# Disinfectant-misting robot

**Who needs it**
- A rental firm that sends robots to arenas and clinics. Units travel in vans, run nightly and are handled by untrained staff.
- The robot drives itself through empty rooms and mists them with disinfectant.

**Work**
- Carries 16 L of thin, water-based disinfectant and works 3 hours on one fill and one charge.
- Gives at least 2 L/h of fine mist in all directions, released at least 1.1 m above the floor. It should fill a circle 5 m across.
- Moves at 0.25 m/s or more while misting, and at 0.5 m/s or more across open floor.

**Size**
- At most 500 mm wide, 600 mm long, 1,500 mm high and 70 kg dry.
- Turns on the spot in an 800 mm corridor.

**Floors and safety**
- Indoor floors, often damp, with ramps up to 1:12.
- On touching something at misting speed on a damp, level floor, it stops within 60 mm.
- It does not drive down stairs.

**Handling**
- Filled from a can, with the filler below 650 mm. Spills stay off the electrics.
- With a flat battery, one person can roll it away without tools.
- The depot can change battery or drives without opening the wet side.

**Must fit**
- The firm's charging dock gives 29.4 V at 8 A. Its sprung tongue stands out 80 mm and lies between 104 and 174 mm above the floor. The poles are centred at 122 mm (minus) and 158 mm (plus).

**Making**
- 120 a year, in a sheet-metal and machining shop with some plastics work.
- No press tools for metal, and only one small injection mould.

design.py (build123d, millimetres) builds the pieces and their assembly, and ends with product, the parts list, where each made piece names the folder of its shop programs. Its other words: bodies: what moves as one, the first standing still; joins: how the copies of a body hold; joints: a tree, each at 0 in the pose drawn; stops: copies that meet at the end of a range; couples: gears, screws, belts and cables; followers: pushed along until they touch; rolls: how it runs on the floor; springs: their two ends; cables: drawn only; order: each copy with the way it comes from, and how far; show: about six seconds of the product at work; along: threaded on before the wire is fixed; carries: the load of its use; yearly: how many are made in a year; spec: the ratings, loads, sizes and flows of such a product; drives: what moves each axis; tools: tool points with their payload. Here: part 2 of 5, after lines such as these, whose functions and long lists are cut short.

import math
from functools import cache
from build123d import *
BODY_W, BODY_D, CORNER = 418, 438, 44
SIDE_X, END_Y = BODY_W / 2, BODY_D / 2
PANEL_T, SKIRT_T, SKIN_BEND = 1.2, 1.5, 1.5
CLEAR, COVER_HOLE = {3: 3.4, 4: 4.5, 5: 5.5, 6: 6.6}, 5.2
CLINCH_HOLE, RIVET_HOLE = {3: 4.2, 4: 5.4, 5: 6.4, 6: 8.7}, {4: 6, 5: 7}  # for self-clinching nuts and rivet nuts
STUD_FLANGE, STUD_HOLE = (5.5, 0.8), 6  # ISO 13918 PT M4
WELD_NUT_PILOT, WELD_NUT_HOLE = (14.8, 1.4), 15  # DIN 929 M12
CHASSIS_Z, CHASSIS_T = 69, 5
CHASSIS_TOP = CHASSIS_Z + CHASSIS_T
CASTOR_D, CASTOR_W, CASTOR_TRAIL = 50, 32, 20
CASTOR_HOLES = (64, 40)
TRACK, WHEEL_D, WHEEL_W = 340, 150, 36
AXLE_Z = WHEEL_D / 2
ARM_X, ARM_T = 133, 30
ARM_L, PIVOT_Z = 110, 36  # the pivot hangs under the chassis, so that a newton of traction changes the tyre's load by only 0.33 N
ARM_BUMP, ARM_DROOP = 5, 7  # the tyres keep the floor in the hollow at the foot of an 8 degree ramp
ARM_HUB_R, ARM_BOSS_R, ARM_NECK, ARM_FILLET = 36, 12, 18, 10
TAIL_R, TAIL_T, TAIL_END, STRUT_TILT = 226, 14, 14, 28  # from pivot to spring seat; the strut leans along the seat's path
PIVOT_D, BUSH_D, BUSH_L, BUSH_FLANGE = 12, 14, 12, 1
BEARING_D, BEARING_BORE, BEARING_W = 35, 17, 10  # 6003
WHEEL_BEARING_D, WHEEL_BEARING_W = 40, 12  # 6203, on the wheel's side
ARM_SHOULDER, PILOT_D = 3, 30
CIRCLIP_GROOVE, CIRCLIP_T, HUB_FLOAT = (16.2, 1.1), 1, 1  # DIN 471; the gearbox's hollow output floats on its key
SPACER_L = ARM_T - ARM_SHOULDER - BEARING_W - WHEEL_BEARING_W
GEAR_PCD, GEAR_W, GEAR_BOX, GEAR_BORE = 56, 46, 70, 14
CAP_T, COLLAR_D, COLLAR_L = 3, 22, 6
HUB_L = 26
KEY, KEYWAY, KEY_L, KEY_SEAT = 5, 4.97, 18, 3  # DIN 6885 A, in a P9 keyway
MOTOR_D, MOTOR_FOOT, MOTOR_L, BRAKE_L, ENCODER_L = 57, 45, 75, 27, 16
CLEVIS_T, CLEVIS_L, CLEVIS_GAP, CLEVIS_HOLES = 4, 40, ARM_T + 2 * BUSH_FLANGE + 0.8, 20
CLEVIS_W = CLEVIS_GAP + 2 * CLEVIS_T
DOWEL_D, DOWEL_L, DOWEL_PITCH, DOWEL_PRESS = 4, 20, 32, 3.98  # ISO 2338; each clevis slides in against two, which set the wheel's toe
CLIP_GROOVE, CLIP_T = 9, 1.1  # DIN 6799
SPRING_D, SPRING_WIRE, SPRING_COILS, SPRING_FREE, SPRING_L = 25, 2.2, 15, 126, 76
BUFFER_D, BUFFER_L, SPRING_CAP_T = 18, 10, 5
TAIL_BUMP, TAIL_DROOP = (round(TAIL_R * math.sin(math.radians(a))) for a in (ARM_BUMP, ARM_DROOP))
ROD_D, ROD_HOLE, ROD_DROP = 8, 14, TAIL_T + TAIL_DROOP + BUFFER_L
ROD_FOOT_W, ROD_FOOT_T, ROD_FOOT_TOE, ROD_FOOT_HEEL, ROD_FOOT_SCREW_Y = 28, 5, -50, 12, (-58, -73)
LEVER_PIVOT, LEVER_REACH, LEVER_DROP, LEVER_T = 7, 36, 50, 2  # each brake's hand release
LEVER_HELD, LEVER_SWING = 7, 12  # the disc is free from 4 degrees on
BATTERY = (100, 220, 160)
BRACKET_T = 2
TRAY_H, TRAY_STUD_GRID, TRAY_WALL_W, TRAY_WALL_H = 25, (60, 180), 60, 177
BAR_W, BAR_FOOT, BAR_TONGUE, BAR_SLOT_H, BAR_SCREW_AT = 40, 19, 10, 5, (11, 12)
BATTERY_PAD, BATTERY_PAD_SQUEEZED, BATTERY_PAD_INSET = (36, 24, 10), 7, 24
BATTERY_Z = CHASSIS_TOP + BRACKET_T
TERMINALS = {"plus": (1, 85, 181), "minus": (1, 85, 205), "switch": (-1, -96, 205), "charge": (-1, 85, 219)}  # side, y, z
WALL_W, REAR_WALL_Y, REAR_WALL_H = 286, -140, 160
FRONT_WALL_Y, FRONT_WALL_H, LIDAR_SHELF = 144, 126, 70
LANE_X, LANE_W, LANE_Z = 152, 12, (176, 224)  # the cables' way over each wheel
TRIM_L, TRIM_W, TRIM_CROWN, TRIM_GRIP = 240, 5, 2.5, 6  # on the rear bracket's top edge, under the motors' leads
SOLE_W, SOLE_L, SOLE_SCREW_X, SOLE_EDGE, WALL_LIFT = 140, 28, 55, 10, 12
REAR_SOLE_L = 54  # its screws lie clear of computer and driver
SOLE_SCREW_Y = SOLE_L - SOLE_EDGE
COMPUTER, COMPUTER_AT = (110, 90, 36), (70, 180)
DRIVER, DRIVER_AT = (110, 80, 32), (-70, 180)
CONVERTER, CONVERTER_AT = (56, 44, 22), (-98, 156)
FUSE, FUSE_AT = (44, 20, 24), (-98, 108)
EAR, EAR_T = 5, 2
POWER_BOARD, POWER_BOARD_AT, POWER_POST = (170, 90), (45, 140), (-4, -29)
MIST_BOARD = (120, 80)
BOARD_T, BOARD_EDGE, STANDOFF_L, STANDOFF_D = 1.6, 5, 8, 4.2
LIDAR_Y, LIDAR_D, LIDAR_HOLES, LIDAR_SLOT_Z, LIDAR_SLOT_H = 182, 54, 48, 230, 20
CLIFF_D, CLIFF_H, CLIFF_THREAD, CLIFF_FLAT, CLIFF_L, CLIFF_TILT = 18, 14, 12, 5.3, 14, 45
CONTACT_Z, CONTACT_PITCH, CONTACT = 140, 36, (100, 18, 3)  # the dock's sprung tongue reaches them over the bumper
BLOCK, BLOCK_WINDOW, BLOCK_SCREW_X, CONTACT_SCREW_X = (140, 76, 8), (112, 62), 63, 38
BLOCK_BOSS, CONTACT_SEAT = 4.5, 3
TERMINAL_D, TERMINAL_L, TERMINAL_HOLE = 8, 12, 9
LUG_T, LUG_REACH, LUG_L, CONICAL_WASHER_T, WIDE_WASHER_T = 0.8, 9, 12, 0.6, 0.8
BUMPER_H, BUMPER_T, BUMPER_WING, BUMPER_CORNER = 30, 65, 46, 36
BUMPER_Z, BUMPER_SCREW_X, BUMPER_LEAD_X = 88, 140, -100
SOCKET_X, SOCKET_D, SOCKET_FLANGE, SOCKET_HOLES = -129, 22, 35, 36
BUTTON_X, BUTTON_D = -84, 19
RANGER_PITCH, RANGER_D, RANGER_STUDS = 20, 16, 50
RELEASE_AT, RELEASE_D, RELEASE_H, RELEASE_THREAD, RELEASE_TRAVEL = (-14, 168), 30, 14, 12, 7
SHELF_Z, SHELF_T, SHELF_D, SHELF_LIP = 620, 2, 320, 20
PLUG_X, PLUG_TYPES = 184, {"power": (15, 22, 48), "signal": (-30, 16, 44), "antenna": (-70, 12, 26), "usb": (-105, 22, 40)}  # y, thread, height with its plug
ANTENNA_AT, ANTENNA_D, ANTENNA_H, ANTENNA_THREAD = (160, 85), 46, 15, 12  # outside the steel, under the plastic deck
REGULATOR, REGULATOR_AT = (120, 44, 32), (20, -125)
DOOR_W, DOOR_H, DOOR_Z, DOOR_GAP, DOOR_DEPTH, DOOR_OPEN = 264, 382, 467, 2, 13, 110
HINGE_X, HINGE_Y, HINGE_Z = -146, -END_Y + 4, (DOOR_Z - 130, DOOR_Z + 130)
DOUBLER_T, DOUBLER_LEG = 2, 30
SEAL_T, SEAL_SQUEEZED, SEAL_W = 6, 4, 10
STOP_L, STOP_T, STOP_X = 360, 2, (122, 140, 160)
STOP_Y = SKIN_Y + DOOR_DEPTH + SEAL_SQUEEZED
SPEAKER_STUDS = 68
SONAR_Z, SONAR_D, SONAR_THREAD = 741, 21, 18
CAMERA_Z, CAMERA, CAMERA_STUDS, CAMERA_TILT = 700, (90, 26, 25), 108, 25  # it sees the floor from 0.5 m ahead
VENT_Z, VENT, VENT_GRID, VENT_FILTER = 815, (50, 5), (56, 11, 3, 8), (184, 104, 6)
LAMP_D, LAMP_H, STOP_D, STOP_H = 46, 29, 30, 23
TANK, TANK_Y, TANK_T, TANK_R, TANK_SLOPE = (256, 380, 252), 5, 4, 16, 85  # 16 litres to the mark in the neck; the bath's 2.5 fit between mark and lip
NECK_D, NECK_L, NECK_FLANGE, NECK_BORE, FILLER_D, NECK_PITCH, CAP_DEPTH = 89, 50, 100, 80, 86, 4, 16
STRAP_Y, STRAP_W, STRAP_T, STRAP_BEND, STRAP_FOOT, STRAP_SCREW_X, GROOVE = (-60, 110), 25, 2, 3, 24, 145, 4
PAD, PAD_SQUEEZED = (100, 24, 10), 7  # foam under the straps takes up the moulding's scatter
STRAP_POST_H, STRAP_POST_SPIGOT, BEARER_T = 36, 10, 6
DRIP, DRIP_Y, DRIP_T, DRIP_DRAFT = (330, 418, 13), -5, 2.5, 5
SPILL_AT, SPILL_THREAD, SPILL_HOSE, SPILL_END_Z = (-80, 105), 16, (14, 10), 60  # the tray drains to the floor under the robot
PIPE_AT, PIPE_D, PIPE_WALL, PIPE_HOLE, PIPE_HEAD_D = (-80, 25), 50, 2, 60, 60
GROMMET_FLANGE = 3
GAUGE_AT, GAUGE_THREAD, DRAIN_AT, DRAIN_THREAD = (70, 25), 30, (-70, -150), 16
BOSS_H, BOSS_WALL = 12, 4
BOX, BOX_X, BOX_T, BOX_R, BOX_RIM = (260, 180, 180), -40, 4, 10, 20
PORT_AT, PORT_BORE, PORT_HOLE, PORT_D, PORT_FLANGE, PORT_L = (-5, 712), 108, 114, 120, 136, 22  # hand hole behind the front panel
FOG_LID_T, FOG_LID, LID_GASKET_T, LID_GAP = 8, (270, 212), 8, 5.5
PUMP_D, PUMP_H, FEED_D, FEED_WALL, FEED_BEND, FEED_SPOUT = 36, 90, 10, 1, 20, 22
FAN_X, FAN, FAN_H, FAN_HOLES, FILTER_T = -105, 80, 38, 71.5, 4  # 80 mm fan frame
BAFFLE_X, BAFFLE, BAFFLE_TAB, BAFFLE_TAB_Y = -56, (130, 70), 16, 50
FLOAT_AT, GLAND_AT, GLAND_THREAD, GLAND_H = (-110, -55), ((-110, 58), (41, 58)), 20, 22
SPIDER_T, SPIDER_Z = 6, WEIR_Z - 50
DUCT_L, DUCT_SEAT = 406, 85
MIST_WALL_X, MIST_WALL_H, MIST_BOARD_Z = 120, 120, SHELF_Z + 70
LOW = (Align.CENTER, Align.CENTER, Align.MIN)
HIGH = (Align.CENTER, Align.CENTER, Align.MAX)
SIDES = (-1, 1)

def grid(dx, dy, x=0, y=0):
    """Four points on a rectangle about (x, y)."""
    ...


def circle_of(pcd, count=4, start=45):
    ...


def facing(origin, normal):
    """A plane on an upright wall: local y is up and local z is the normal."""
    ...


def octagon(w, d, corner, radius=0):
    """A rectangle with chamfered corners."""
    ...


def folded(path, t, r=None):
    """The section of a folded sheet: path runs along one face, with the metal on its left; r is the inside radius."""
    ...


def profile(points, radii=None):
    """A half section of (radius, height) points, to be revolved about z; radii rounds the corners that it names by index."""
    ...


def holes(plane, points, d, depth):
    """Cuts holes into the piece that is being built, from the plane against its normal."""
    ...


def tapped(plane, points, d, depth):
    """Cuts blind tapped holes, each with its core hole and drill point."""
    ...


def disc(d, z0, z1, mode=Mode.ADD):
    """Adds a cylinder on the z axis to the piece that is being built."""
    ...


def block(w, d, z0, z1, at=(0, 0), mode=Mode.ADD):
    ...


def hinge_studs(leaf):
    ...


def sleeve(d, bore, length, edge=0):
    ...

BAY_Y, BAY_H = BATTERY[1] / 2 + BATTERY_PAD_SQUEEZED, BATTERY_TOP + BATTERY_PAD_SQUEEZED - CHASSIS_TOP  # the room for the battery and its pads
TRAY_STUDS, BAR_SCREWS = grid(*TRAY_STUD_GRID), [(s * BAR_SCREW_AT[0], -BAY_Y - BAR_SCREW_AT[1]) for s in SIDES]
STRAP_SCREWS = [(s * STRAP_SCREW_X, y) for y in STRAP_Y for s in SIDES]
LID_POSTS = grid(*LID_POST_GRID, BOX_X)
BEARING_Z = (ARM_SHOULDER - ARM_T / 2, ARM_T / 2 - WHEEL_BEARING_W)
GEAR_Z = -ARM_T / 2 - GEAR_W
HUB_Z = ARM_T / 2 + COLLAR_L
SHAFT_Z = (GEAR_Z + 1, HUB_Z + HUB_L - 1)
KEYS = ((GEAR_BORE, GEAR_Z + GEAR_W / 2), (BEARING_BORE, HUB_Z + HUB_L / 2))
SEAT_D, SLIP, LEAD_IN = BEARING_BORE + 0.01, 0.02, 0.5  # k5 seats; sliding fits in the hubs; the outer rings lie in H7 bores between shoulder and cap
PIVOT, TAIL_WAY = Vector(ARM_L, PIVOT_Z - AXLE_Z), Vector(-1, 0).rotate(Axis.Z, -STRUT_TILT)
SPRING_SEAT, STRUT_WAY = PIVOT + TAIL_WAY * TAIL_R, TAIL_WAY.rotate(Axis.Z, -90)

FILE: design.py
STRUT = Plane((0, SPRING_SEAT.X, AXLE_Z + SPRING_SEAT.Y), x_dir=(1, 0, 0), z_dir=(0, STRUT_WAY.X, STRUT_WAY.Y))  # on the spring's seat, in the robot's frame
ARM_LIE = Plane.XY.rotated((0, 0, STRUT_TILT))  # an arm is built with its spring seat level, as it lies in the bar


def arm_outline():
    """The nose runs forward under the chassis, the tail back over it."""
    tip = SPRING_SEAT + TAIL_WAY * TAIL_END
    heel, throat = tip - STRUT_WAY * TAIL_T, Vector(ARM_HUB_R, -ARM_NECK)
    nape, armpit = tip + TAIL_WAY * ((ARM_HUB_R - tip.Y) / TAIL_WAY.Y), heel - TAIL_WAY * ((ARM_HUB_R + heel.X) / TAIL_WAY.X)
    belly = PIVOT.normalized().rotate(Axis.Z, -math.degrees(math.acos((ARM_HUB_R - ARM_BOSS_R) / PIVOT.length)))
    brow = (throat - PIVOT).normalized().rotate(Axis.Z, -math.degrees(math.acos(ARM_BOSS_R / (throat - PIVOT).length)))
    with BuildSketch() as outline:
        with BuildLine():
            Polyline((0, ARM_HUB_R), nape, tip, heel, armpit, (-ARM_HUB_R, 0))
            RadiusArc((-ARM_HUB_R, 0), belly * ARM_HUB_R, -ARM_HUB_R)
            Line(belly * ARM_HUB_R, PIVOT + belly * ARM_BOSS_R)
            ThreePointArc(PIVOT + belly * ARM_BOSS_R, PIVOT + (ARM_BOSS_R, 0), PIVOT + brow * ARM_BOSS_R)
            Polyline(PIVOT + brow * ARM_BOSS_R, throat, (ARM_HUB_R, 0))
            RadiusArc((ARM_HUB_R, 0), (0, ARM_HUB_R), -ARM_HUB_R)
        make_face()
        fillet([outline.vertices().sort_by_distance(p)[0] for p in (armpit, throat, nape)], ARM_FILLET)
        fillet([outline.vertices().sort_by_distance(p)[0] for p in (tip, heel)], 1.5)
    return outline.sketch


TAIL_SAG = round(TAIL_R * (1 - math.cos(math.radians(ARM_DROOP))), 1)  # the rod's hole lies that much further out, since the seat moves on an arc
ROD_MOUTH = Plane(ARM_LIE.from_local_coords(SPRING_SEAT + TAIL_WAY * TAIL_SAG), z_dir=(0, 1, 0))


def make_right_arm():
    outboard = ARM_LIE.offset(ARM_T / 2)
    with BuildPart() as arm:
        extrude(ARM_LIE * arm_outline(), ARM_T / 2, both=True)
        holes(outboard, [(0, 0)], BEARING_D, ARM_T - ARM_SHOULDER)
        holes(outboard, [(0, 0)], WHEEL_BEARING_D, WHEEL_BEARING_W + SPACER_L + 0.2)  # the spacer bears on the inner bearing, not on the step
        holes(outboard, [(0, 0)], PILOT_D, ARM_T)
        holes(outboard, [PIVOT], BUSH_D, ARM_T)
        chamfer([e for e in arm.edges().filter_by(GeomType.CIRCLE) if e.is_closed and abs(abs(e.center().Z) - ARM_T / 2) < 0.01], LEAD_IN)
        holes(outboard, circle_of(GEAR_PCD), CLEAR[5], ARM_T)
        holes(ROD_MOUTH, [(0, 0)], ROD_HOLE, TAIL_T)
    return arm.part


def make_left_arm():
    with BuildPart() as arm:
        add(mirror(make_right_arm(), Plane.XY, mode=Mode.PRIVATE))
    return arm.part


SHAFT_INBOARD = [(GEAR_BORE - SLIP, SHAFT_Z[0], -ARM_T / 2), (SEAT_D, -ARM_T / 2, ARM_T / 2)]
CIRCLIP_Z = (BEARING_Z[0] - CIRCLIP_GROOVE[1], BEARING_Z[0])
SHAFT_OUTBOARD, SHAFT_TAP, CENTRE_D = (BEARING_BORE - SLIP, HUB_Z, SHAFT_Z[1]), 12, 5


def keyway(d, z):
    """A plane on the floor of a shaft's keyway."""
    return Plane((0, d / 2 - KEY_SEAT, z), x_dir=(0, 0, 1), z_dir=(0, 1, 0))


def make_wheel_shaft():
    """Collar and circlip hold it in its two bearings, and nothing else locates it along the axle."""
    with BuildPart() as shaft:
        for d, z0, z1 in (*SHAFT_INBOARD, (COLLAR_D, ARM_T / 2, HUB_Z), SHAFT_OUTBOARD):
            disc(d, z0, z1)
        rims = shaft.edges().filter_by(GeomType.CIRCLE).group_by(Axis.Z)
        chamfer([*rims[0], rims[1].sort_by(SortBy.RADIUS)[-1], *rims[-1]], LEAD_IN)
        for d, z in KEYS:
            with BuildSketch(keyway(d, z)):
                SlotOverall(KEY_L, KEYWAY)
            extrude(amount=KEY, mode=Mode.SUBTRACT)
        tapped(Plane.XY.offset(SHAFT_Z[1]), [(0, 0)], 6, SHAFT_TAP)
        with Locations((0, 0, SHAFT_Z[0])):
            Cone(CENTRE_D / 2, 0, CENTRE_D / 2, align=LOW, mode=Mode.SUBTRACT)
        disc(COLLAR_D, *CIRCLIP_Z, Mode.SUBTRACT)
        disc(CIRCLIP_GROOVE[0], *CIRCLIP_Z)
    return shaft.part


INNER_SPACER, OUTER_SPACER, SPACER_EDGE = (COLLAR_D, BEARING_BORE + 0.2), (WHEEL_BEARING_D - 0.2, PILOT_D), 0.3


def make_inner_spacer():
    return sleeve(*INNER_SPACER, SPACER_L, SPACER_EDGE)


def make_outer_spacer():
    return sleeve(*OUTER_SPACER, SPACER_L, SPACER_EDGE)


def make_bearing_cap():
    with BuildPart() as cap:
        disc(2 * ARM_HUB_R, 0, CAP_T)
        holes(Plane.XY.offset(CAP_T), [(0, 0)], PILOT_D - 1, CAP_T)
        holes(Plane.XY.offset(CAP_T), circle_of(GEAR_PCD), CLEAR[5], CAP_T)
    return cap.part


def make_clevis():
    """It hangs under the chassis, lugs down."""
    pivot = CHASSIS_Z - PIVOT_Z
    path = [(-CLEVIS_W / 2, pivot + ARM_BOSS_R), (-CLEVIS_W / 2, 0), (CLEVIS_W / 2, 0), (CLEVIS_W / 2, pivot + ARM_BOSS_R)]
    with BuildPart() as clevis:
        extrude(Plane.XZ * folded(path, CLEVIS_T), CLEVIS_L / 2, both=True)
        fillet(clevis.edges().filter_by(Axis.X).group_by(Axis.Z)[-1], ARM_BOSS_R)
        holes(Plane.YZ.offset(CLEVIS_W / 2), [(0, pivot)], PIVOT_D, CLEVIS_W)
        holes(Plane.XY.offset(CLEVIS_T), [(0, s * CLEVIS_HOLES / 2) for s in SIDES], CLINCH_HOLE[6], CLEVIS_T)
    return clevis.part


PIN_HEAD, PIN_D, PIN_GROOVE, PIN_L = (16, 3), PIVOT_D - 0.04, (CLEVIS_W + 0.6, 1.3), CLEVIS_W + 5.2


def make_pivot_pin():
    with BuildPart() as pin:
        disc(PIN_D, 0, PIN_L)
        chamfer(pin.edges().sort_by(Axis.Z)[-1], LEAD_IN)
        disc(PIN_HEAD[0], -PIN_HEAD[1], 0)
        disc(PIVOT_D, PIN_GROOVE[0], sum(PIN_GROOVE), Mode.SUBTRACT)
        disc(CLIP_GROOVE, PIN_GROOVE[0], sum(PIN_GROOVE))
    return pin.part


CAP_D, CAP_BORE, CAP_SLEEVE = SPRING_D + 3, ROD_D + 0.2, SPRING_L - TAIL_BUMP - BUFFER_L


def make_spring_cap():
    """The spring's upper seat; its sleeve guides the spring and carries the bump buffer."""
    with BuildPart() as cap:
        disc(BUFFER_D, -CAP_SLEEVE, 0)
        chamfer(cap.edges().sort_by(Axis.Z)[0], LEAD_IN)
        disc(CAP_D, 0, SPRING_CAP_T)
        disc(CAP_BORE, -CAP_SLEEVE, 0, Mode.SUBTRACT)
        disc(CLEAR[5], 0, SPRING_CAP_T, Mode.SUBTRACT)
    return cap.part


def make_rod_foot():
    """It stays on the rod when the drive is out, and keeps the spring captive: the arm then rests on the lower buffer."""
    under = Plane(Pos(0, 0, -CHASSIS_TOP) * STRUT.offset(-ROD_DROP - ROD_FOOT_T).location)
    rod = Vector(under.origin.Y, under.origin.Z)
    path = [rod + TAIL_WAY * ROD_FOOT_HEEL, rod - TAIL_WAY * (rod.Y / TAIL_WAY.Y), (ROD_FOOT_TOE, 0)]
    with BuildPart() as foot:
        extrude(Plane.YZ * folded(path, ROD_FOOT_T), ROD_FOOT_W / 2, both=True)
        holes(under.offset(ROD_FOOT_T), [(0, 0)], CLEAR[5], ROD_FOOT_T)
        holes(Plane.XY.offset(ROD_FOOT_T), [(0, y) for y in ROD_FOOT_SCREW_Y], 5, ROD_FOOT_T)
    return foot.part


def make_spring():
    return sleeve(SPRING_D, SPRING_D - 2 * SPRING_WIRE, SPRING_L)


# Battery mount, brackets and dock contacts

def make_battery_tray():
    """It is open to the rear and its studs lie flush, so that the battery slides out; the slot in its front wall takes the bar's tongue."""
    half, length = BATTERY[0] / 2 + 2 * BRACKET_T, BATTERY[1] / 2 - 3 * BRACKET_T
    wall = [(length - 1, 0), (BAY_Y + BRACKET_T, 0), (BAY_Y + BRACKET_T, TRAY_WALL_H)]
    with BuildPart() as tray:
        extrude(Plane.XZ * folded([(-half, TRAY_H), (-half, 0), (half, 0), (half, TRAY_H)], BRACKET_T), length, both=True)
        extrude(Plane.YZ * folded(wall, BRACKET_T), TRAY_WALL_W / 2, both=True)
        block(BAR_W + 1, 4 * BRACKET_T, BAY_H + BRACKET_T - BAR_SLOT_H, BAY_H + BRACKET_T, (0, BAY_Y), Mode.SUBTRACT)
        holes(Plane.XY.offset(BRACKET_T), TRAY_STUDS, 4, BRACKET_T)
    return tray.part


def make_battery_bar():
    """It hooks into the tray in front, and is screwed down behind the battery."""
    path = [(-BAY_Y - BAR_FOOT, 0), (-BAY_Y, 0), (-BAY_Y, BAY_H), (BAY_Y + BAR_TONGUE, BAY_H)]
    with BuildPart() as bar:
        extrude(Plane.YZ * folded(path, BRACKET_T), BAR_W / 2, both=True)
        chamfer(bar.edges().filter_by(Axis.Z).group_by(Axis.Y)[-1], BAR_TONGUE / 2)
        holes(Plane.XY.offset(BRACKET_T), BAR_SCREWS, CLEAR[4], BRACKET_T)
    return bar.part


def make_battery_pad():
    with BuildPart() as pad:
        block(*BATTERY_PAD[:2], 0, BATTERY_PAD[2])
    return pad.part


def ears(size, at=(0, 0)):
    """The screw holes of a bought unit."""
    w, h, _ = size
    return grid(w + 2 * EAR, h - 2 * EAR, *at) if h > 30 else [(at[0] + s * (w / 2 + EAR), at[1]) for s in SIDES]


def board_holes(size):
    return grid(size[0] - 2 * BOARD_EDGE, size[1] - 2 * BOARD_EDGE)


POWER_HOLES, MIST_HOLES = board_holes(POWER_BOARD) + [POWER_POST], board_holes(MIST_BOARD)


def wall_bracket(width, height, shelf=0, sole=SOLE_L):
    """An upright wall whose face lies on y = 0; its sole, and a shelf at the top, point to -y."""
    path = [(-sole, 0), (BRACKET_T, 0), (BRACKET_T, height)] + [(-shelf, height)] * bool(shelf)
    with BuildPart() as bracket:
        extrude(Plane.YZ * folded(path, BRACKET_T), SOLE_W / 2, both=True)
        if width > SOLE_W:
            with BuildSketch(Plane.XZ):
                with Locations((0, WALL_LIFT)):
                    RectangleRounded(width, height - WALL_LIFT * (2 if shelf else 1), 4, align=(Align.CENTER, Align.MIN))
            extrude(amount=-BRACKET_T)
        holes(Plane.XY.offset(BRACKET_T), [(s * SOLE_SCREW_X, SOLE_EDGE - sole) for s in SIDES], CLEAR[4], BRACKET_T)
    return bracket.part


REAR_UNIT_SCREWS = ears(COMPUTER, COMPUTER_AT) + ears(DRIVER, DRIVER_AT)
FRONT_UNIT_SCREWS = ears(CONVERTER, CONVERTER_AT) + ears(FUSE, FUSE_AT)
REGULATOR_SCREWS = ears(REGULATOR, REGULATOR_AT)


def make_rear_bracket():
    with BuildPart() as bracket:
        add(wall_bracket(WALL_W, REAR_WALL_H, sole=REAR_SOLE_L))
        holes(facing((0, 0, -CHASSIS_TOP), (0, -1, 0)), REAR_UNIT_SCREWS, CLINCH_HOLE[3], BRACKET_T)
    return bracket.part


def make_front_bracket():
    face, top = facing((0, 0, -CHASSIS_TOP), (0, -1, 0)), Plane.XY.offset(FRONT_WALL_H)
    with BuildPart() as bracket:
        add(wall_bracket(WALL_W, FRONT_WALL_H, LIDAR_SHELF))
        holes(face, FRONT_UNIT_SCREWS, CLINCH_HOLE[3], BRACKET_T)
        holes(face, [Vector(p) + POWER_BOARD_AT for p in POWER_HOLES], STANDOFF_D, BRACKET_T)
        holes(top, grid(LIDAR_HOLES, LIDAR_HOLES, 0, FRONT_WALL_Y - LIDAR_Y), CLINCH_HOLE[3], BRACKET_T)
        holes(top, [(s * SOLE_SCREW_X, -SOLE_SCREW_Y) for s in SIDES], 10, BRACKET_T)  # the driver's way to the sole screws
    return bracket.part


def make_mist_bracket():
    with BuildPart() as bracket:
        add(wall_bracket(SOLE_W, MIST_WALL_H))
        holes(facing((0, 0, MIST_BOARD_Z - SHELF_Z), (0, -1, 0)), MIST_HOLES, STANDOFF_D, BRACKET_T)
    return bracket.part


def bare_board(size, screws):
    with BuildPart() as board:
        block(*size, 0, BOARD_T)
        holes(Plane.XY.offset(BOARD_T), screws, 3.2, BOARD_T)
    return board.part


def make_power_board():
    return bare_board(POWER_BOARD, POWER_HOLES)


def make_mist_board():
    return bare_board(MIST_BOARD, MIST_HOLES)


CONTACTS = [(0, s * CONTACT_PITCH / 2) for s in SIDES]
CONTACT_SCREWS = grid(2 * CONTACT_SCREW_X, CONTACT_PITCH)
BLOCK_SCREWS = [(s * BLOCK_SCREW_X, 0) for s in SIDES]
BLOCK_R, CONTACT_R, COUNTERSINK_D = 5, 4, 6.8


def make_contact_block():
    """z = 0 lies on the inside of the front skirt; the boss stands out through its window."""
    with BuildPart() as insulator:
        with BuildSketch():
            RectangleRounded(*BLOCK[:2], BLOCK_R)
        extrude(amount=-BLOCK[2])
        with BuildSketch():
            RectangleRounded(*BLOCK_WINDOW, BLOCK_R)
        extrude(amount=BLOCK_BOSS)
        with BuildSketch(Plane.XY.offset(CONTACT_SEAT)):
            with Locations(*CONTACTS):
                RectangleRounded(CONTACT[0] + 0.4, CONTACT[1] + 0.4, CONTACT_R)
        extrude(amount=BLOCK_BOSS, mode=Mode.SUBTRACT)
        holes(Plane.XY.offset(CONTACT_SEAT), CONTACT_SCREWS, CLEAR[3], CONTACT_SEAT + BLOCK[2])
        holes(Plane.XY.offset(CONTACT_SEAT), CONTACTS, TERMINAL_HOLE, CONTACT_SEAT + BLOCK[2])
        holes(Plane.XY, BLOCK_SCREWS, 4, BLOCK[2])
    return insulator.part


def contact_blank():
    with BuildPart() as blank:
        with BuildSketch():
            RectangleRounded(*CONTACT[:2], CONTACT_R)
        extrude(amount=CONTACT[2])
    return blank.part


def make_dock_contact():
    """The outer screws only keep it in its seat. The middle one clamps a brass sleeve and the lead's lug to its back, metal on metal, under a spring washer."""
    with BuildPart() as contact:
        add(contact_blank())
        with Locations(*[(s * CONTACT_SCREW_X, 0, CONTACT[2]) for s in (-1, 0, 1)]):
            CounterSinkHole(CLEAR[3] / 2, COUNTERSINK_D / 2, counter_sink_angle=90)
    return contact.part


# Door stop and hinge doubler

def make_door_stop():
    """A Z strip: the door shuts on its front and the cam bears on its back."""
    rise = STOP_Y + END_Y
    with BuildPart() as stop:
        extrude(folded([(STOP_X[0], rise), (STOP_X[1], rise), (STOP_X[1], 0), (STOP_X[2], 0)], STOP_T), STOP_L / 2, both=True)
    return stop.part


def make_hinge_doubler():
    """It backs the narrow strip of panel that carries the hinges, and runs on round the corner."""
    corner, face = Vector(CORNER - SIDE_X, 0), facing((0, 0, -DOOR_Z), (0, -1, 0))
    with BuildPart() as doubler:
        extrude(folded([corner + Vector(DOUBLER_LEG, 0).rotate(Axis.Z, 135), corner, corner + Vector(DOUBLER_LEG, 0)], DOUBLER_T), STOP_L / 2, both=True)
        with BuildSketch(face):
            with Locations(*[(HINGE_X, z) for z in HINGE_Z]):
                RectangleRounded(7, 34, 1)
        extrude(amount=-DOUBLER_T, mode=Mode.SUBTRACT)
        holes(face, hinge_studs("panel"), STUD_HOLE, DOUBLER_T)
    return doubler.part


def make_door_seal():
    """It runs along the latch side only: it stops rattle and loads the cam, and keeps nothing out."""
    with BuildPart() as seal:
        block(SEAL_W, STOP_L, 0, SEAL_T)
    return seal.part


# Tank and fog box

FILLER = Plane((0, (TANK_SLOPE - TANK[1]) / 2, TANK[2] - TANK_SLOPE / 2), x_dir=(1, 0, 0), z_dir=(0, -1, 1))
TANK_PORTS = [(x, y - TANK_Y) for x, y in (PIPE_AT, GAUGE_AT)]
GAUGE_HOLE, DRAIN_HOLE = GAUGE_THREAD + 2 * BOSS_WALL, DRAIN_THREAD + 2 * BOSS_WALL
DRAIN_PORT = Plane((DRAIN_AT[0], DRAIN_AT[1] - TANK_Y, 0), x_dir=(-1, 0, 0), z_dir=(0, 0, -1))


@cache
def tank_body(inset=0):
    """The tank as a solid, inset by a wall: a filler slope toward the door, and a groove over top and sides for each strap; the floor is flat, so that it drains."""
    w, d, h = (v - 2 * inset for v in TANK)
    ramp, shift = 2 * GROOVE, inset * math.tan(math.atan(0.5) / 2)
    with BuildPart() as body:
        block(w, d, inset, h + inset)
        chamfer(body.edges().filter_by(Axis.X).group_by(Axis.Z)[-1].sort_by(Axis.Y)[0], TANK_SLOPE - inset * (2 - math.sqrt(2)))
        fillet(body.edges(), TANK_R - inset)
        for y in STRAP_Y:
            middle, half = Plane.XZ.offset(TANK_Y - y), STRAP_W / 2 + 2 + shift
            with BuildPart(mode=Mode.PRIVATE) as waist:
                for along, sunk in ((-half - ramp - 2, -1), (-half, GROOVE), (half, GROOVE), (half + ramp + 2, -1)):
                    with BuildSketch(middle.offset(along)):
                        RectangleRounded(w - 2 * sunk, 2 * (h + inset - sunk), TANK_R - inset - sunk)
                loft(ruled=True)
            add(middle * Box(w + 20, 2 * h + 40, 2 * (half + ramp + 1), mode=Mode.PRIVATE) - waist.part, mode=Mode.SUBTRACT)
    return body.part


def make_tank():
    with BuildPart() as tank:
        add(tank_body())
        add(tank_body(TANK_T), mode=Mode.SUBTRACT)
        holes(FILLER, [(0, 0)], FILLER_D, TANK_T)
        for at, d in zip(TANK_PORTS, (PIPE_HOLE, GAUGE_HOLE)):
            holes(Plane.XY.offset(TANK[2]), [at], d, TANK_T)
        holes(DRAIN_PORT, [(0, 0)], DRAIN_HOLE, TANK_T)
    return tank.part


STRAP_HALF, STRAP_H = TANK[0] / 2 - GROOVE + PAD_SQUEEZED, TANK[2] - GROOVE + PAD_SQUEEZED


def make_tank_bearer():
    """It carries the tank above the tray, with room for the drain tap underneath."""
    with BuildPart() as bearer:
        block(2 * (STRAP_HALF + STRAP_FOOT), STRAP_W, 0, BEARER_T)
        holes(Plane.XY.offset(BEARER_T), [(s * STRAP_SCREW_X, 0) for s in SIDES], CLEAR[5], BEARER_T)
    return bearer.part


def make_strap_pad():
    with BuildPart() as pad:
        block(*PAD[:2], 0, PAD[2])
    return pad.part


def make_tank_strap():
    half, top = STRAP_HALF, STRAP_H
    path = [(-half - STRAP_FOOT, 0), (-half, 0), (-half, top), (half, top), (half, 0), (half + STRAP_FOOT, 0)]
    with BuildPart() as strap:
        extrude(Plane.XZ * folded(path, STRAP_T, STRAP_BEND), STRAP_W / 2, both=True)
        holes(Plane.XY.offset(STRAP_T), [(s * STRAP_SCREW_X, 0) for s in SIDES], CLEAR[5], STRAP_T)
    return strap.part


def drip_body(inset=0, over=0):
    grow = inset * (math.tan(math.radians(DRIP_DRAFT)) - 1)
    with BuildPart() as body:
        with BuildSketch(Plane.XY.offset(inset)):
            RectangleRounded(DRIP[0] + 2 * grow, DRIP[1] + 2 * grow, 24 + grow)
        extrude(amount=DRIP[2] - inset + over, taper=-DRIP_DRAFT)
        fillet(body.edges().group_by(Axis.Z)[0], 7 - inset)
    return body.part


DRIP_HOLES, DRIP_DRAIN = [(x, y - DRIP_Y) for x, y in STRAP_SCREWS], (SPILL_AT[0], SPILL_AT[1] - DRIP_Y)


def make_drip_tray():
    """It reaches to the door's sill, under filler and tap."""
    with BuildPart() as tray:
        add(drip_body())
        add(drip_body(DRIP_T, 1), mode=Mode.SUBTRACT)
        holes(Plane.XY.offset(DRIP_T), DRIP_HOLES, STRAP_POST_SPIGOT + 1, DRIP_T)
        holes(Plane.XY.offset(DRIP_T), [DRIP_DRAIN], SPILL_THREAD + 0.5, DRIP_T)
    return tray.part


def box_body(inset=0):
    with BuildPart() as body:
        block(BOX[0] - 2 * inset, BOX[1] - 2 * inset, inset, BOX[2] - inset)
        fillet(body.edges(), BOX_R - inset)
    return body.part


BOX_MOUTH = (BOX[0] - 2 * BOX_RIM, BOX[1] - 2 * BOX_RIM)
BOX_PORT = facing((PORT_AT[0] - BOX_X, BOX[1] / 2, PORT_AT[1] - SHELF_Z), (0, 1, 0))


def in_box(points):
    return [(x - BOX_X, y) for x, y in points]


def make_fog_box():
    with BuildPart() as box:
        add(box_body())
        add(box_body(BOX_T), mode=Mode.SUBTRACT)
        with BuildSketch(Plane.XY.offset(BOX[2])):
            RectangleRounded(*BOX_MOUTH, BOX_RIM)
        extrude(amount=-BOX_T, mode=Mode.SUBTRACT)
        holes(Plane.XY.offset(BOX_T), in_box([PIPE_AT]), PIPE_HOLE, BOX_T)
        holes(BOX_PORT, [(0, 0)], PORT_HOLE, BOX_T)
    return box.part


def make_lid_gasket():
    with BuildPart() as gasket:
        with BuildSketch():
            RectangleRounded(BOX[0] - 2 * BOX_R, BOX[1] - 2 * BOX_R, BOX_RIM)
            RectangleRounded(*BOX_MOUTH, BOX_RIM, mode=Mode.SUBTRACT)
        extrude(amount=LID_GASKET_T)
    return gasket.part


FAN_SCREWS = grid(FAN_HOLES, FAN_HOLES, FAN_X)


def make_fog_lid():
    top = Plane.XY.offset(FOG_LID_T)
    with BuildPart() as lid:
        with BuildSketch():
            RectangleRounded(*FOG_LID, 10)
            with Locations(*in_box([(BAFFLE_X, s * BAFFLE_TAB_Y) for s in SIDES])):
                Rectangle(FOG_LID_T + 0.3, BAFFLE_TAB + 0.3, mode=Mode.SUBTRACT)
        extrude(amount=FOG_LID_T)
        holes(top, in_box([(0, 0)]), DUCT_SEAT, FOG_LID_T)
        holes(top, in_box([(FAN_X, 0)]), FAN - 4, FOG_LID_T)
        holes(top, in_box(FAN_SCREWS), 4, FOG_LID_T)
        holes(top, in_box([FLOAT_AT]), 12, FOG_LID_T)
        holes(top, in_box(GLAND_AT), GLAND_THREAD, FOG_LID_T)
        holes(top, in_box(LID_POSTS), CLEAR[5] + 0.5, FOG_LID_T)
    return lid.part


def make_baffle():
    with BuildPart() as baffle:
        with BuildSketch() as outline:
            Rectangle(*BAFFLE, align=(Align.CENTER, Align.MAX))
            fillet(outline.vertices().group_by(Axis.Y)[0], 10)
            with GridLocations(2 * BAFFLE_TAB_Y, 0, 2, 1):
                Rectangle(BAFFLE_TAB, FOG_LID_T, align=(Align.CENTER, Align.MIN))
        extrude(amount=FOG_LID_T)
    return baffle.part


SPIDER_WINDOW_R = (PIPE_D - 2 * PIPE_WALL + FEED_D) / 4

def make_tube_spider():
    """It centres the feed tube in the overflow pipe; the surplus and the pump's lead pass through its windows."""
    bore = PIPE_D - 2 * PIPE_WALL
    with BuildPart() as spider:
        with BuildSketch():
            Circle(bore / 2 + 0.5)
            Circle(FEED_D / 2 - 0.2, mode=Mode.SUBTRACT)
            with PolarLocations(SPIDER_WINDOW_R, 6, 30):
                Circle(5, mode=Mode.SUBTRACT)
        extrude(amount=SPIDER_T)
    return spider.part


# Fasteners and other standard parts

HEADS = {"ISO4762": {3: (5.5, 3, 2.5), 4: (7, 4, 3), 5: (8.5, 5, 4), 6: (10, 6, 5)}, "ISO7380": {4: (7.6, 2.2, 2.5), 5: (9.5, 2.75, 3), 6: (10.5, 3.3, 4)},
         "ISO7045": {3: (5.6, 2.4, 0)}, "ISO10642": {3: (6.72, 1.86, 2)}}  # head diameter, head height, key
NUTS = {3: (5.5, 2.4), 4: (7, 3.2), 12: (17, 4), 16: (22, 4), 18: (24, 4), 19: (22, 3), 22: (27, 4)}  # across flats, height
COLLARS = {3: (5.2, 4)}  # of ISO 10511 lock nuts: diameter, whole height
CLINCH = {3: (6.3, 1.5), 4: (7.9, 2), 5: (8.7, 2), 6: (11, 4)}  # body diameter, height
RIVET_NUT_L, RIVET_THREAD, MAST_NUT_FLANGE = 10, 6, (13.5, 1.9)


def hexagon(flats, z0, z1, mode=Mode.ADD):
    with BuildSketch(Plane.XY.offset(z0)) as outline:
        RegularPolygon(flats / 2, 6, major_radius=False)
    extrude(outline.sketch, z1 - z0, mode=mode)


@cache
def make_screw(standard, d, length):
    across, high, key = HEADS[standard][d]
    r, tip = across / 2, [(0, -length), (0.38 * d, -length), (d / 2, 0.12 * d - length)]
    head = {"ISO4762": [(d / 2, 0), (r, 0), (r, 0.9 * high), (0.9 * r, high), (0, high)], "ISO10642": [(d / 2, -high), (r, 0), (0, 0)]}
    dome = [(d / 2, 0), (r, 0), (r, 0.35 * high), (0.5 * r, high), (0, high)]
    top = 0 if standard == "ISO10642" else high
    with BuildPart() as screw:
        revolve(profile(tip + head.get(standard, dome), None if standard in head else {5: 0.5 * high, 6: 0.8 * high}), Axis.Z)
        if key:
            hexagon(key, top - 0.55 * high, top, Mode.SUBTRACT)
        else:
            block(3, 0.7, top - 1.4, top, mode=Mode.SUBTRACT)
            block(0.7, 3, top - 1.4, top, mode=Mode.SUBTRACT)
    return screw.part


@cache
def make_nut(d):
    with BuildPart() as nut:
        hexagon(NUTS[d][0], 0, NUTS[d][1])
        disc(d, 0, NUTS[d][1], Mode.SUBTRACT)
    return nut.part


def make_lock_nut(d):
    with BuildPart() as nut:
        add(make_nut(d))
        disc(COLLARS[d][0], NUTS[d][1], COLLARS[d][1])
        disc(d, 0, COLLARS[d][1], Mode.SUBTRACT)
    return nut.part


def make_clinch_nut(d):
    with BuildPart() as nut:
        disc(CLINCH[d][0], 0, CLINCH[d][1])
        disc(CLINCH_HOLE[d], -0.9, 0)
        disc(d, -0.9, CLINCH[d][1], Mode.SUBTRACT)
    return nut.part


def make_rivet_nut(d, flange=None):
    with BuildPart() as nut:
        disc(RIVET_HOLE[d], -RIVET_NUT_L, 0)
        if flange:
            disc(flange[0], 0, flange[1])
        disc(d, -RIVET_NUT_L, 0, Mode.SUBTRACT)
        disc(d + 0.5, RIVET_THREAD - RIVET_NUT_L, RIVET_NUT_L, Mode.SUBTRACT)
    return nut.part


def make_flange_nut():
    with BuildPart() as nut:
        hexagon(NUTS[4][0], 0, 4.5)
        disc(10, 0, 1)
        disc(4, 0, 4.5, Mode.SUBTRACT)
    return nut.part


def make_weld_stud(length):
    with BuildPart() as stud:
        disc(4, 0, length)
        disc(STUD_FLANGE[0], 0, STUD_FLANGE[1])
    return stud.part


def make_weld_nut():
    with BuildPart() as nut:
        hexagon(19, 0, 10)
        disc(WELD_NUT_PILOT[0], -WELD_NUT_PILOT[1], 0)
        disc(RELEASE_THREAD, -WELD_NUT_PILOT[1], 10, Mode.SUBTRACT)
    return nut.part


def make_dowel():
    with BuildPart() as dowel:
        disc(DOWEL_D, 0, DOWEL_L)
        chamfer(dowel.edges().filter_by(GeomType.CIRCLE), 0.4)
    return dowel.part


def make_clinch_stud(d, length):
    with BuildPart() as stud:
        disc(d, 0, length)
        chamfer(stud.edges().sort_by(Axis.Z)[-1], 0.12 * d)
    return stud.part


def make_circlip():
    eyes = [(CIRCLIP_GROOVE[0] / 2 + 1.7, s * 3) for s in SIDES]
    with BuildPart() as clip:
        disc(CIRCLIP_GROOVE[0] + 4.6, 0, CIRCLIP_T)
        with Locations(*eyes):
            disc(3.8, 0, CIRCLIP_T)
        disc(CIRCLIP_GROOVE[0], 0, CIRCLIP_T, Mode.SUBTRACT)
        block(10, 2.4, 0, CIRCLIP_T, (10, 0), Mode.SUBTRACT)
        holes(Plane.XY.offset(CIRCLIP_T), eyes, 1.7, CIRCLIP_T)
    return clip.part


def make_ring_lug():
    """Its barrel is bent up square to the ring."""
    with BuildPart() as lug:
        disc(TERMINAL_D, 0, LUG_T)
        block(LUG_REACH, 4, 0, LUG_T, (LUG_REACH / 2, 0))
        with Locations((LUG_REACH, 0)):
            disc(5, 0, LUG_L)
            disc(3, LUG_L - 6, LUG_L, Mode.SUBTRACT)
        disc(3.2, 0, LUG_T, Mode.SUBTRACT)
    return lug.part


def flanged(d, bore, length, flange_d, flange_t):
    """A bush: its flange stands on z = 0 and its barrel runs down."""
    with BuildPart() as bush:
        revolve(profile([(bore / 2, -length), (d / 2 - 0.5, -length), (d / 2, 0.5 - length), (d / 2, 0), (flange_d / 2, 0), (flange_d / 2, flange_t), (bore / 2, flange_t)]), Axis.Z)
    return bush.part


def make_grommet(hole, pipe, wall):
    """Its flange stands on z = 0, and a tapered lip catches under the wall."""
    r, bore = hole / 2, 0.4875 * pipe
    outline = [(bore, -wall - 3), (r - 1, -wall - 3), (r + 2, -wall), (r + 0.5, -wall), (r + 0.5, 0), (r + 4, 0), (r + 4, GROMMET_FLANGE), (bore + 2, GROMMET_FLANGE), (bore, 0)]
    with BuildPart() as grommet:
        revolve(profile(outline), Axis.Z)
    return grommet.part


def make_cable_guide():
    """Its slot grips the edge of a bracket, which lies on x = 0; its loop carries the cables."""
    lane, height = LANE_X - WALL_W / 2, LANE_Z[1] - LANE_Z[0]
    with BuildPart() as guide:
        with BuildSketch(Plane.XZ):
            with Locations((lane, height / 2)):
                RectangleRounded(LANE_W + 3, height + 3, 5)
            with Locations((-2, 4)):
                Rectangle(10, 8)
            with Locations((lane, height / 2)):
                RectangleRounded(LANE_W, height, 3.5, mode=Mode.SUBTRACT)
        extrude(amount=3, both=True)
        block(7, BRACKET_T, 0, 8, (-3.5, 0), Mode.SUBTRACT)
    return guide.part


def make_edge_trim():
    """It grips the top edge of a bracket, which lies on z = 0."""
    with BuildPart() as trim:
        block(TRIM_L, TRIM_W, -TRIM_GRIP, TRIM_CROWN)
        fillet(trim.edges().filter_by(Axis.X).group_by(Axis.Z)[-1], 2)
        block(TRIM_L, BRACKET_T, -TRIM_GRIP, 0, mode=Mode.SUBTRACT)
    return trim.part


def make_key():
    with BuildPart() as key:
        with BuildSketch():
            SlotOverall(KEY_L, KEY)
        extrude(amount=KEY)
    return key.part


def make_e_clip():
    with BuildPart() as clip:
        disc(18.5, 0, CLIP_T)
        disc(CLIP_GROOVE, 0, CLIP_T, Mode.SUBTRACT)
        block(10, 7.6, 0, CLIP_T, (5, 0), Mode.SUBTRACT)
    return clip.part


def make_gland():
    """Its halves close round a lead that has its plug on; the plug passes the lid's tapped hole."""
    with BuildPart() as gland:
        disc(GLAND_THREAD, -FOG_LID_T, 6)
        hexagon(24, 0, 4)
        revolve(profile([(0, 6), (12, 6), (12, GLAND_H - 5), (9, GLAND_H), (0, GLAND_H)]), Axis.Z)
        disc(6.5, -FOG_LID_T, GLAND_H, Mode.SUBTRACT)
    return gland.part


# Castor: the swivel axis is z, and the floor is at z = 0

FORK_TOP = CHASSIS_Z - 9


def make_castor_plate():
    with BuildPart() as plate:
        with BuildSketch(Plane.XY.offset(CHASSIS_Z)):
            RectangleRounded(CASTOR_HOLES[0] + 16, CASTOR_HOLES[1] + 16, 6)
        extrude(amount=-3)
        disc(42, FORK_TOP + 0.1, CHASSIS_Z)
        disc(10, FORK_TOP - 5, CHASSIS_Z)
        disc(18, FORK_TOP - 7, FORK_TOP - 4.1)
        holes(Plane.XY.offset(CHASSIS_Z), grid(*CASTOR_HOLES), CLEAR[5], 3)
    return plate.part


def make_castor_fork():
    inner, axle = CASTOR_W / 2 + 1.5, (-CASTOR_TRAIL, CASTOR_D / 2)
    with BuildPart() as fork:
        for s in SIDES:
            with BuildSketch(Plane.YZ.offset(s * inner)) as cheek:
                Polygon((18, FORK_TOP), (-22, FORK_TOP), (axle[0] - 11, axle[1] - 10), (axle[0] + 7, axle[1] - 10), (18, FORK_TOP - 14), align=None)
                fillet(cheek.vertices().group_by(Axis.Y)[0], 8)
            extrude(amount=s * 3)
        block(2 * inner, 40, FORK_TOP - 4, FORK_TOP, (0, -2))
        disc(10.1, FORK_TOP - 4, FORK_TOP, Mode.SUBTRACT)
        with Locations(Plane.YZ), Locations(axle):
            disc(8, -inner - 10, inner + 10)
            for s in SIDES:
                disc(14, *sorted((s * (inner + 3), s * (inner + 9))))
    return fork.part


def make_castor_wheel():
    with BuildPart() as wheel:
        disc(CASTOR_D, -CASTOR_W / 2, CASTOR_W / 2)
        fillet(wheel.edges().filter_by(GeomType.CIRCLE), 5)
        disc(16, -CASTOR_W / 2 - 1.3, CASTOR_W / 2 + 1.3)
        disc(8.1, -CASTOR_W, CASTOR_W, Mode.SUBTRACT)
    return wheel.part


# Drive wheel and gearmotor, in the axle's frame with y up

WHEEL_Z, RIM_D = TRACK / 2 - ARM_X, WHEEL_D - 22
MOTOR = Plane((0, 0, GEAR_Z + GEAR_W / 2), x_dir=(1, 0, 0), z_dir=(0, 1, 0))
BRAKE_FOOT = MOTOR_FOOT + MOTOR_L
ENCODER_FOOT = BRAKE_FOOT + BRAKE_L
LEVER = Plane((0, BRAKE_FOOT + LEVER_PIVOT, MOTOR.origin.Z), x_dir=(0, 0, 1), z_dir=(-1, 0, 0))  # x is outboard and y is up


def keyed_bore(d, z0, z1):
    disc(d, z0, z1, Mode.SUBTRACT)
    block(KEY + 0.04, d / 2 + 2.3, z0, z1, (0, (d / 2 + 2.3) / 2), Mode.SUBTRACT)


def make_wheel_core():
    z0, z1, rim = WHEEL_Z - WHEEL_W / 2, WHEEL_Z + WHEEL_W / 2, RIM_D / 2
    outline = [(0, HUB_Z), (16, HUB_Z), (18, WHEEL_Z - 4), (rim - 5, WHEEL_Z - 4), (rim - 4, z0), (rim, z0), (rim, z1), (rim - 4, z1), (rim - 5, WHEEL_Z + 3),
               (18, WHEEL_Z + 3), (16, HUB_Z + HUB_L), (0, HUB_Z + HUB_L)]
    with BuildPart() as core:
        revolve(profile(outline), Axis.Z)
        keyed_bore(BEARING_BORE, z0, z1)
        holes(Plane.XY.offset(z1), circle_of(78, 6, 0), 22, WHEEL_W)
    return core.part


def make_tyre():
    z0, z1 = WHEEL_Z - WHEEL_W / 2, WHEEL_Z + WHEEL_W / 2
    with BuildPart() as tyre:
        revolve(profile([(RIM_D / 2, z0), (WHEEL_D / 2, z0), (WHEEL_D / 2, z1), (RIM_D / 2, z1)], {1: 6, 2: 6}), Axis.Z)
    return tyre.part


def make_gearbox_case():
    middle = MOTOR.origin.Z
    with BuildPart() as case:
        with BuildSketch(Plane.XY.offset(GEAR_Z + 0.3)):
            RectangleRounded(GEAR_BOX, GEAR_BOX, 10)
        extrude(amount=GEAR_W - 0.3)
        disc(PILOT_D - 0.1, -ARM_T / 2, BEARING_Z[0] - 0.5)
        with Locations(MOTOR):
            disc(GEAR_W - 4, 0, MOTOR_FOOT)
            block(MOTOR_D, MOTOR_D, MOTOR_FOOT - 4, MOTOR_FOOT)
            disc(12.1, 0, MOTOR_FOOT, Mode.SUBTRACT)
        disc(48, middle - 9, middle + 14, Mode.SUBTRACT)
        disc(COLLAR_D + 0.1, GEAR_Z, 0, Mode.SUBTRACT)
        disc(PILOT_D - 4, -ARM_T / 2 - HUB_FLOAT, 0, Mode.SUBTRACT)
        holes(Plane.XY.offset(-ARM_T / 2), circle_of(GEAR_PCD), 5, 15)
    return case.part


def make_gearbox_output():
    with BuildPart() as output:
        disc(COLLAR_D, GEAR_Z, -ARM_T / 2 - HUB_FLOAT)
        disc(46, MOTOR.origin.Z + 6.5, MOTOR.origin.Z + 13.8)
        keyed_bore(GEAR_BORE, GEAR_Z, BEARING_Z[0])
    return output.part


def make_motor_stator():
    with BuildPart() as stator:
        extrude(MOTOR.offset(MOTOR_FOOT) * octagon(MOTOR_D, MOTOR_D, 8), MOTOR_L)
        with Locations(MOTOR):
            disc(29, MOTOR_FOOT + 10, BRAKE_FOOT - 10, Mode.SUBTRACT)
            disc(8.1, MOTOR_FOOT, BRAKE_FOOT, Mode.SUBTRACT)
    return stator.part


def make_motor_rotor():
    with BuildPart() as rotor:
        with Locations(MOTOR):
            disc(12, 13, MOTOR_FOOT - 0.2)
            disc(8, 13, ENCODER_FOOT + 10)
            disc(28, MOTOR_FOOT + 10.2, BRAKE_FOOT - 10.2)
            disc(40, BRAKE_FOOT + 4, BRAKE_FOOT + 7)
    return rotor.part


def make_brake():
    with BuildPart() as brake:
        with Locations(MOTOR):
            disc(MOTOR_D - 1, BRAKE_FOOT, ENCODER_FOOT)
            disc(42, BRAKE_FOOT + 3.8, BRAKE_FOOT + 7.2, Mode.SUBTRACT)
            disc(9, BRAKE_FOOT, ENCODER_FOOT, Mode.SUBTRACT)
        for side in (LEVER, LEVER.reverse()):
            holes(side.offset(MOTOR_D / 2), [(0, 0)], 5.1, 4)
    return brake.part


def make_brake_lever():
    """A stirrup that pivots in the brake; pressed inboard, it lifts the armature and opens a switch in the stop loop.
    Held over, its paddle stands square to the plunger, so the angle is the same at every height of the suspension."""
    inner, reach, at_rest = MOTOR_D / 2 + 0.5, LEVER_REACH, Plane(LEVER.location * Rot(0, 0, LEVER_HELD))
    with BuildPart() as lever:
        with BuildSketch(at_rest) as cheek:
            Polygon((-6, 6), (-6, -6), (reach - 10, -LEVER_DROP), (reach, -LEVER_DROP), (reach, -12), (6, 6), align=None)
            fillet(cheek.vertices().group_by(Axis.X)[0], 4)
        extrude(amount=inner + LEVER_T, both=True)
        with Locations(at_rest):
            block(2 * (reach - LEVER_T), 2 * LEVER_DROP, -inner, inner, mode=Mode.SUBTRACT)
            for s in SIDES:
                disc(5, *sorted((s * (inner - 4.4), s * inner)))
    return lever.part


def make_encoder():
    with BuildPart() as encoder:
        with Locations(MOTOR):
            disc(44, ENCODER_FOOT, ENCODER_FOOT + ENCODER_L)
            disc(9, ENCODER_FOOT, ENCODER_FOOT + 11, Mode.SUBTRACT)
    return encoder.part


# Electrical units; each stands on z = 0

def make_battery():
    with BuildPart() as battery:
        with BuildSketch():
            RectangleRounded(*BATTERY[:2], 6)
        extrude(amount=BATTERY[2])
        with Locations(*[facing((s * BATTERY[0] / 2, y, z - BATTERY_Z), (s, 0, 0)) for s, y, z in TERMINALS.values()]):
            disc(14, 0, 6)
    return battery.part


def make_unit(size, fins=0):
    """A cased unit with a screw ear at each end."""
    w, h, depth = size
    with BuildPart() as unit:
        block(w + 4 * EAR, h, 0, EAR_T)
        block(w, h, 0, depth)
        if fins:
            with Locations((0, 0, depth)), GridLocations(w / (fins + 1), 0, fins, 1):
                Box(w / (fins + 1) - 3, h, 7, align=HIGH, mode=Mode.SUBTRACT)
        holes(Plane.XY.offset(EAR_T), ears(size), CLEAR[3], EAR_T)
    return unit.part


# The plugs on their ends are angled forward into the lanes, and have 10 mm of room to pull out

PLUG_Y, PLUG_W, PLUG_NOSE = REAR_WALL_Y - 26, 9, 8
COMPUTER_PLUGS, DRIVER_PLUGS = {"lidar": 210, "supply": 199, "boards": 188, "usb": 165, "antenna": 152}, {"enable": 204, "supply": 191}  # heights
TOP_PLUGS = {"left motor": (-100, -160), "left encoder": (-78, -148), "right motor": (-52, -160), "right encoder": (-30, -148)}  # x, y
OVER_WALL, BUS_PLUG_L = CHASSIS_TOP + REAR_WALL_H + 6, 22


def make_plugged_unit(size, at, fins, end_plugs, top_plugs=()):
    """A unit on the rear bracket: plugs on its outboard end and on its top, and one for the CAN lead underneath."""
    side, depth = math.copysign(1, at[0]), REAR_WALL_Y - PLUG_Y
    lane = side * LANE_X - at[0]
    with BuildPart() as unit:
        add(make_unit(size, fins))
        for z in end_plugs:
            reach = abs(lane) - size[0] / 2 + PLUG_W / 2
            block(reach, PLUG_W, depth - PLUG_W / 2, depth + PLUG_W / 2, (side * (size[0] + reach) / 2, z - at[1]))
            with Locations((lane, z - at[1])):
                disc(PLUG_W - 1, depth - PLUG_NOSE, depth)
        for x, y in top_plugs:
            reach = OVER_WALL - at[1] - size[1] / 2 + PLUG_W / 2
            block(PLUG_W, reach, REAR_WALL_Y - y - PLUG_W / 2, REAR_WALL_Y - y + PLUG_W / 2, (x - at[0], (size[1] + reach) / 2))
        block(14, BUS_PLUG_L, 12, 24, (0, -(size[1] + BUS_PLUG_L) / 2))
    return unit.part


def make_computer():
    return make_plugged_unit(COMPUTER, COMPUTER_AT, 11, COMPUTER_PLUGS.values())


def make_motor_driver():
    return make_plugged_unit(DRIVER, DRIVER_AT, 9, DRIVER_PLUGS.values(), TOP_PLUGS.values())


def make_lidar():
    with BuildPart() as lidar:
        block(LIDAR_HOLES + 8, LIDAR_HOLES + 8, 0, EAR_T)
        revolve(profile([(0, 0), (LIDAR_D / 2, 0), (LIDAR_D / 2, 20), (LIDAR_D / 2 - 2, 21), (LIDAR_D / 2 - 5, 42), (0, 42)], {4: 3}), Axis.Z)
        holes(Plane.XY.offset(EAR_T), grid(LIDAR_HOLES, LIDAR_HOLES), CLEAR[3], EAR_T)
    return lidar.part


def make_bumper():
    """A soft, deep cushion that follows the front corners, out to the body's full width."""
    corner = Vector(SIDE_X - CORNER + SKIRT_T * math.tan(math.radians(22.5)), 0)
    tip = corner + Vector(BUMPER_WING, 0).rotate(Axis.Z, -45)
    half = [(corner.X, 0), (tip.X, tip.Y), (SIDE_X, tip.Y + SIDE_X - tip.X), (SIDE_X, BUMPER_T - BUMPER_CORNER), (SIDE_X - BUMPER_CORNER, BUMPER_T)]
    with BuildPart() as bumper:
        with BuildSketch(Plane.XZ) as plan:
            Polygon(*half, *[(-x, y) for x, y in half[::-1]], align=None)
            fillet(plan.vertices().filter_by_position(Axis.Y, 1, BUMPER_T), BUMPER_CORNER)
        extrude(amount=BUMPER_H / 2, both=True)
        holes(Plane.XY.reverse(), [(s * BUMPER_SCREW_X, 0) for s in SIDES], 4, 9)
        with Locations((-BUMPER_LEAD_X, 0)):
            disc(7, -6, 0)  # the lead's rubber outlet
    return bumper.part


def make_connector(name):
    """A panel socket with its plug on top."""
    _, d, high = PLUG_TYPES[name]
    with BuildPart() as connector:
        disc(d, -16, 0)
        disc(d + 6, 0, 3)
        revolve(profile([(0, 3), (d / 2 + 1, 3), (d / 2 + 1, 16), (d / 2 - 1, 16), (d / 2 - 1, high - 8), (d / 4, high), (0, high)]), Axis.Z)
    return connector.part


def make_antenna():
    with BuildPart() as antenna:
        revolve(profile([(0, 0), (ANTENNA_D / 2, 0), (ANTENNA_D / 2 - 1, ANTENNA_H), (0, ANTENNA_H)], {2: 5}), Axis.Z)
        disc(ANTENNA_THREAD, -12, 0)
    return antenna.part


CLIFF_LENS = Plane(Pos(3, 0, CLIFF_H - 6) * Rot(0, CLIFF_TILT, 0))


def make_cliff_sensor():
    """It measures the way to the floor along its slanted lens; the flat on its stud sets the aim."""
    with BuildPart() as sensor:
        disc(CLIFF_THREAD, -CLIFF_L, 0)
        split(bisect_by=Plane.YZ.offset(-CLIFF_FLAT))
        disc(CLIFF_D, 0, CLIFF_H)
        split(bisect_by=CLIFF_LENS, keep=Keep.BOTTOM)
        holes(CLIFF_LENS, [(0, 0)], 9, 0.5)
    return sensor.part


def make_vent_filter():
    w, h, t = VENT_FILTER
    with BuildPart() as frame:
        with BuildSketch():
            RectangleRounded(w, h, 6)
            with GridLocations(VENT_GRID[0], 0, VENT_GRID[2], 1):
                Rectangle(VENT[0] + 2, h - 18, mode=Mode.SUBTRACT)
        extrude(amount=t)
    return frame.part


def make_speaker():
    with BuildPart() as speaker:
        with BuildSketch():
            RectangleRounded(SPEAKER_STUDS + 14, SPEAKER_STUDS + 14, 7)
        extrude(amount=EAR_T)
        revolve(profile([(0, 0), (40, 0), (40, 4), (22, 22), (22, 36), (0, 36)]), Axis.Z)
        revolve(profile([(0, 0), (38, 0), (10, 14), (0, 11)]), Axis.Z, mode=Mode.SUBTRACT)
        holes(Plane.XY.offset(EAR_T), grid(SPEAKER_STUDS, SPEAKER_STUDS), STUD_HOLE, EAR_T)
    return speaker.part


LENS = Plane(Pos(0, 3, 7) * Rot(-CAMERA_TILT, 0, 0))


def make_camera():
    """Its wedge housing tips it toward the floor."""
    with BuildPart() as camera:
        block(CAMERA_STUDS + 14, CAMERA[1] + 8, 0, EAR_T)
        block(CAMERA[0], CAMERA[1] + 8, 0, 13)
        with Locations(LENS):
            block(*CAMERA[:2], 0, CAMERA[2])
            block(CAMERA[0] - 8, CAMERA[1] - 8, -20, 0, mode=Mode.SUBTRACT)
        holes(LENS.reverse(), [(x, 0) for x in (-28, -6, 10, 28)], 10, 1.5)
        holes(Plane.XY.offset(EAR_T), [(s * CAMERA_STUDS / 2, 0) for s in SIDES], STUD_HOLE, EAR_T)
    return camera.part


# Fittings that show: z = 0 lies on the outer face of their panel

def make_sonar(length):
    with BuildPart() as sonar:
        revolve(profile([(0, -length), (SONAR_THREAD / 2, -length), (SONAR_THREAD / 2, 0), (SONAR_D / 2, 0), (SONAR_D / 2, 3), (7, 3), (7, 2.5), (0, 2.5)], {4: 2}), Axis.Z)
    return sonar.part


RELEASE_COLLAR, RELEASE_BODY_L, RELEASE_PIN_D = 2, 20, 6
RELEASE_REACH = SIDE_X + SKIRT_T - ARM_X - MOTOR.origin.Z - LEVER_REACH - RELEASE_TRAVEL


def make_release_body():
    with BuildPart() as body:
        disc(RELEASE_THREAD, -RELEASE_BODY_L, 0)
        hexagon(17, 0, RELEASE_COLLAR)
        disc(RELEASE_PIN_D + 0.1, -RELEASE_BODY_L, RELEASE_COLLAR, Mode.SUBTRACT)
    return body.part


def make_release_knob():
    """Pushed in and latched, its pin holds the brake's lever over, and the robot can be wheeled away."""
    rim, under = RELEASE_D / 2, RELEASE_COLLAR + RELEASE_TRAVEL
    with BuildPart() as knob:
        revolve(profile([(0, under), (rim - 4, under), (rim - 4, RELEASE_TRAVEL + 0.5), (rim, RELEASE_TRAVEL + 0.5), (rim - 1, RELEASE_H), (0, RELEASE_H)], {4: 4}), Axis.Z)
        disc(RELEASE_PIN_D, -RELEASE_REACH, under)
        fillet(knob.edges().sort_by(Axis.Z)[0], 2)
    return knob.part


def make_ranger():
    with BuildPart() as ranger:
        block(RANGER_STUDS + 12, 22, -SKIRT_T - EAR_T, -SKIRT_T)
        block(RANGER_STUDS - 12, 22, -16, -SKIRT_T)
        cans = [(s * RANGER_PITCH / 2, 0) for s in SIDES]
        with Locations(*cans):
            disc(RANGER_D, -SKIRT_T, 1)
        holes(Plane.XY.offset(1), cans, RANGER_D - 6, 2)
        holes(Plane.XY, [(s * RANGER_STUDS / 2, 0) for s in SIDES], STUD_HOLE, 5)
    return ranger.part


SOCKET_T = 2.5


def make_charging_socket():
    """A diamond flange with a sprung flap, hinged at the top."""
    with BuildPart() as socket:
        with BuildSketch():
            RectangleRounded(SOCKET_FLANGE, SOCKET_FLANGE, 4, rotation=45)
        extrude(amount=SOCKET_T)
        revolve(profile([(0, -24), (SOCKET_D / 2, -24), (SOCKET_D / 2, 0), (13.5, 0), (13.5, 11), (0, 11)], {4: 3}), Axis.Z)
        block(14, 12, 0, 8, (0, 14))
        with Locations(Plane.YZ), Locations((18, 8)):
            disc(9, -7.5, 7.5)
        holes(Plane.XY.offset(SOCKET_T), [(s * SOCKET_HOLES / 2, 0) for s in SIDES], CLEAR[3], SOCKET_T)
    return socket.part


BUTTON_TRAVEL, STOP_TRAVEL = 2, 4


def make_button_body():
    with BuildPart() as body:
        disc(BUTTON_D, -22, 0)
        disc(BUTTON_D + 3, 0, 1.5)
        disc(17, -2 - BUTTON_TRAVEL, 1.5, Mode.SUBTRACT)
    return body.part


def make_button_cap():
    with BuildPart() as cap:
        disc(17, -2, 2)
        disc(10, 1.5, 2, Mode.SUBTRACT)
    return cap.part


def make_dome_lamp():
    with BuildPart() as lamp:
        disc(22, -25, 0)
        disc(LAMP_D + 2, 0, 7)
        revolve(profile([(0, 7), (LAMP_D / 2, 7), (LAMP_D / 2 - 2, LAMP_H), (0, LAMP_H)], {2: 16}), Axis.Z)
    return lamp.part
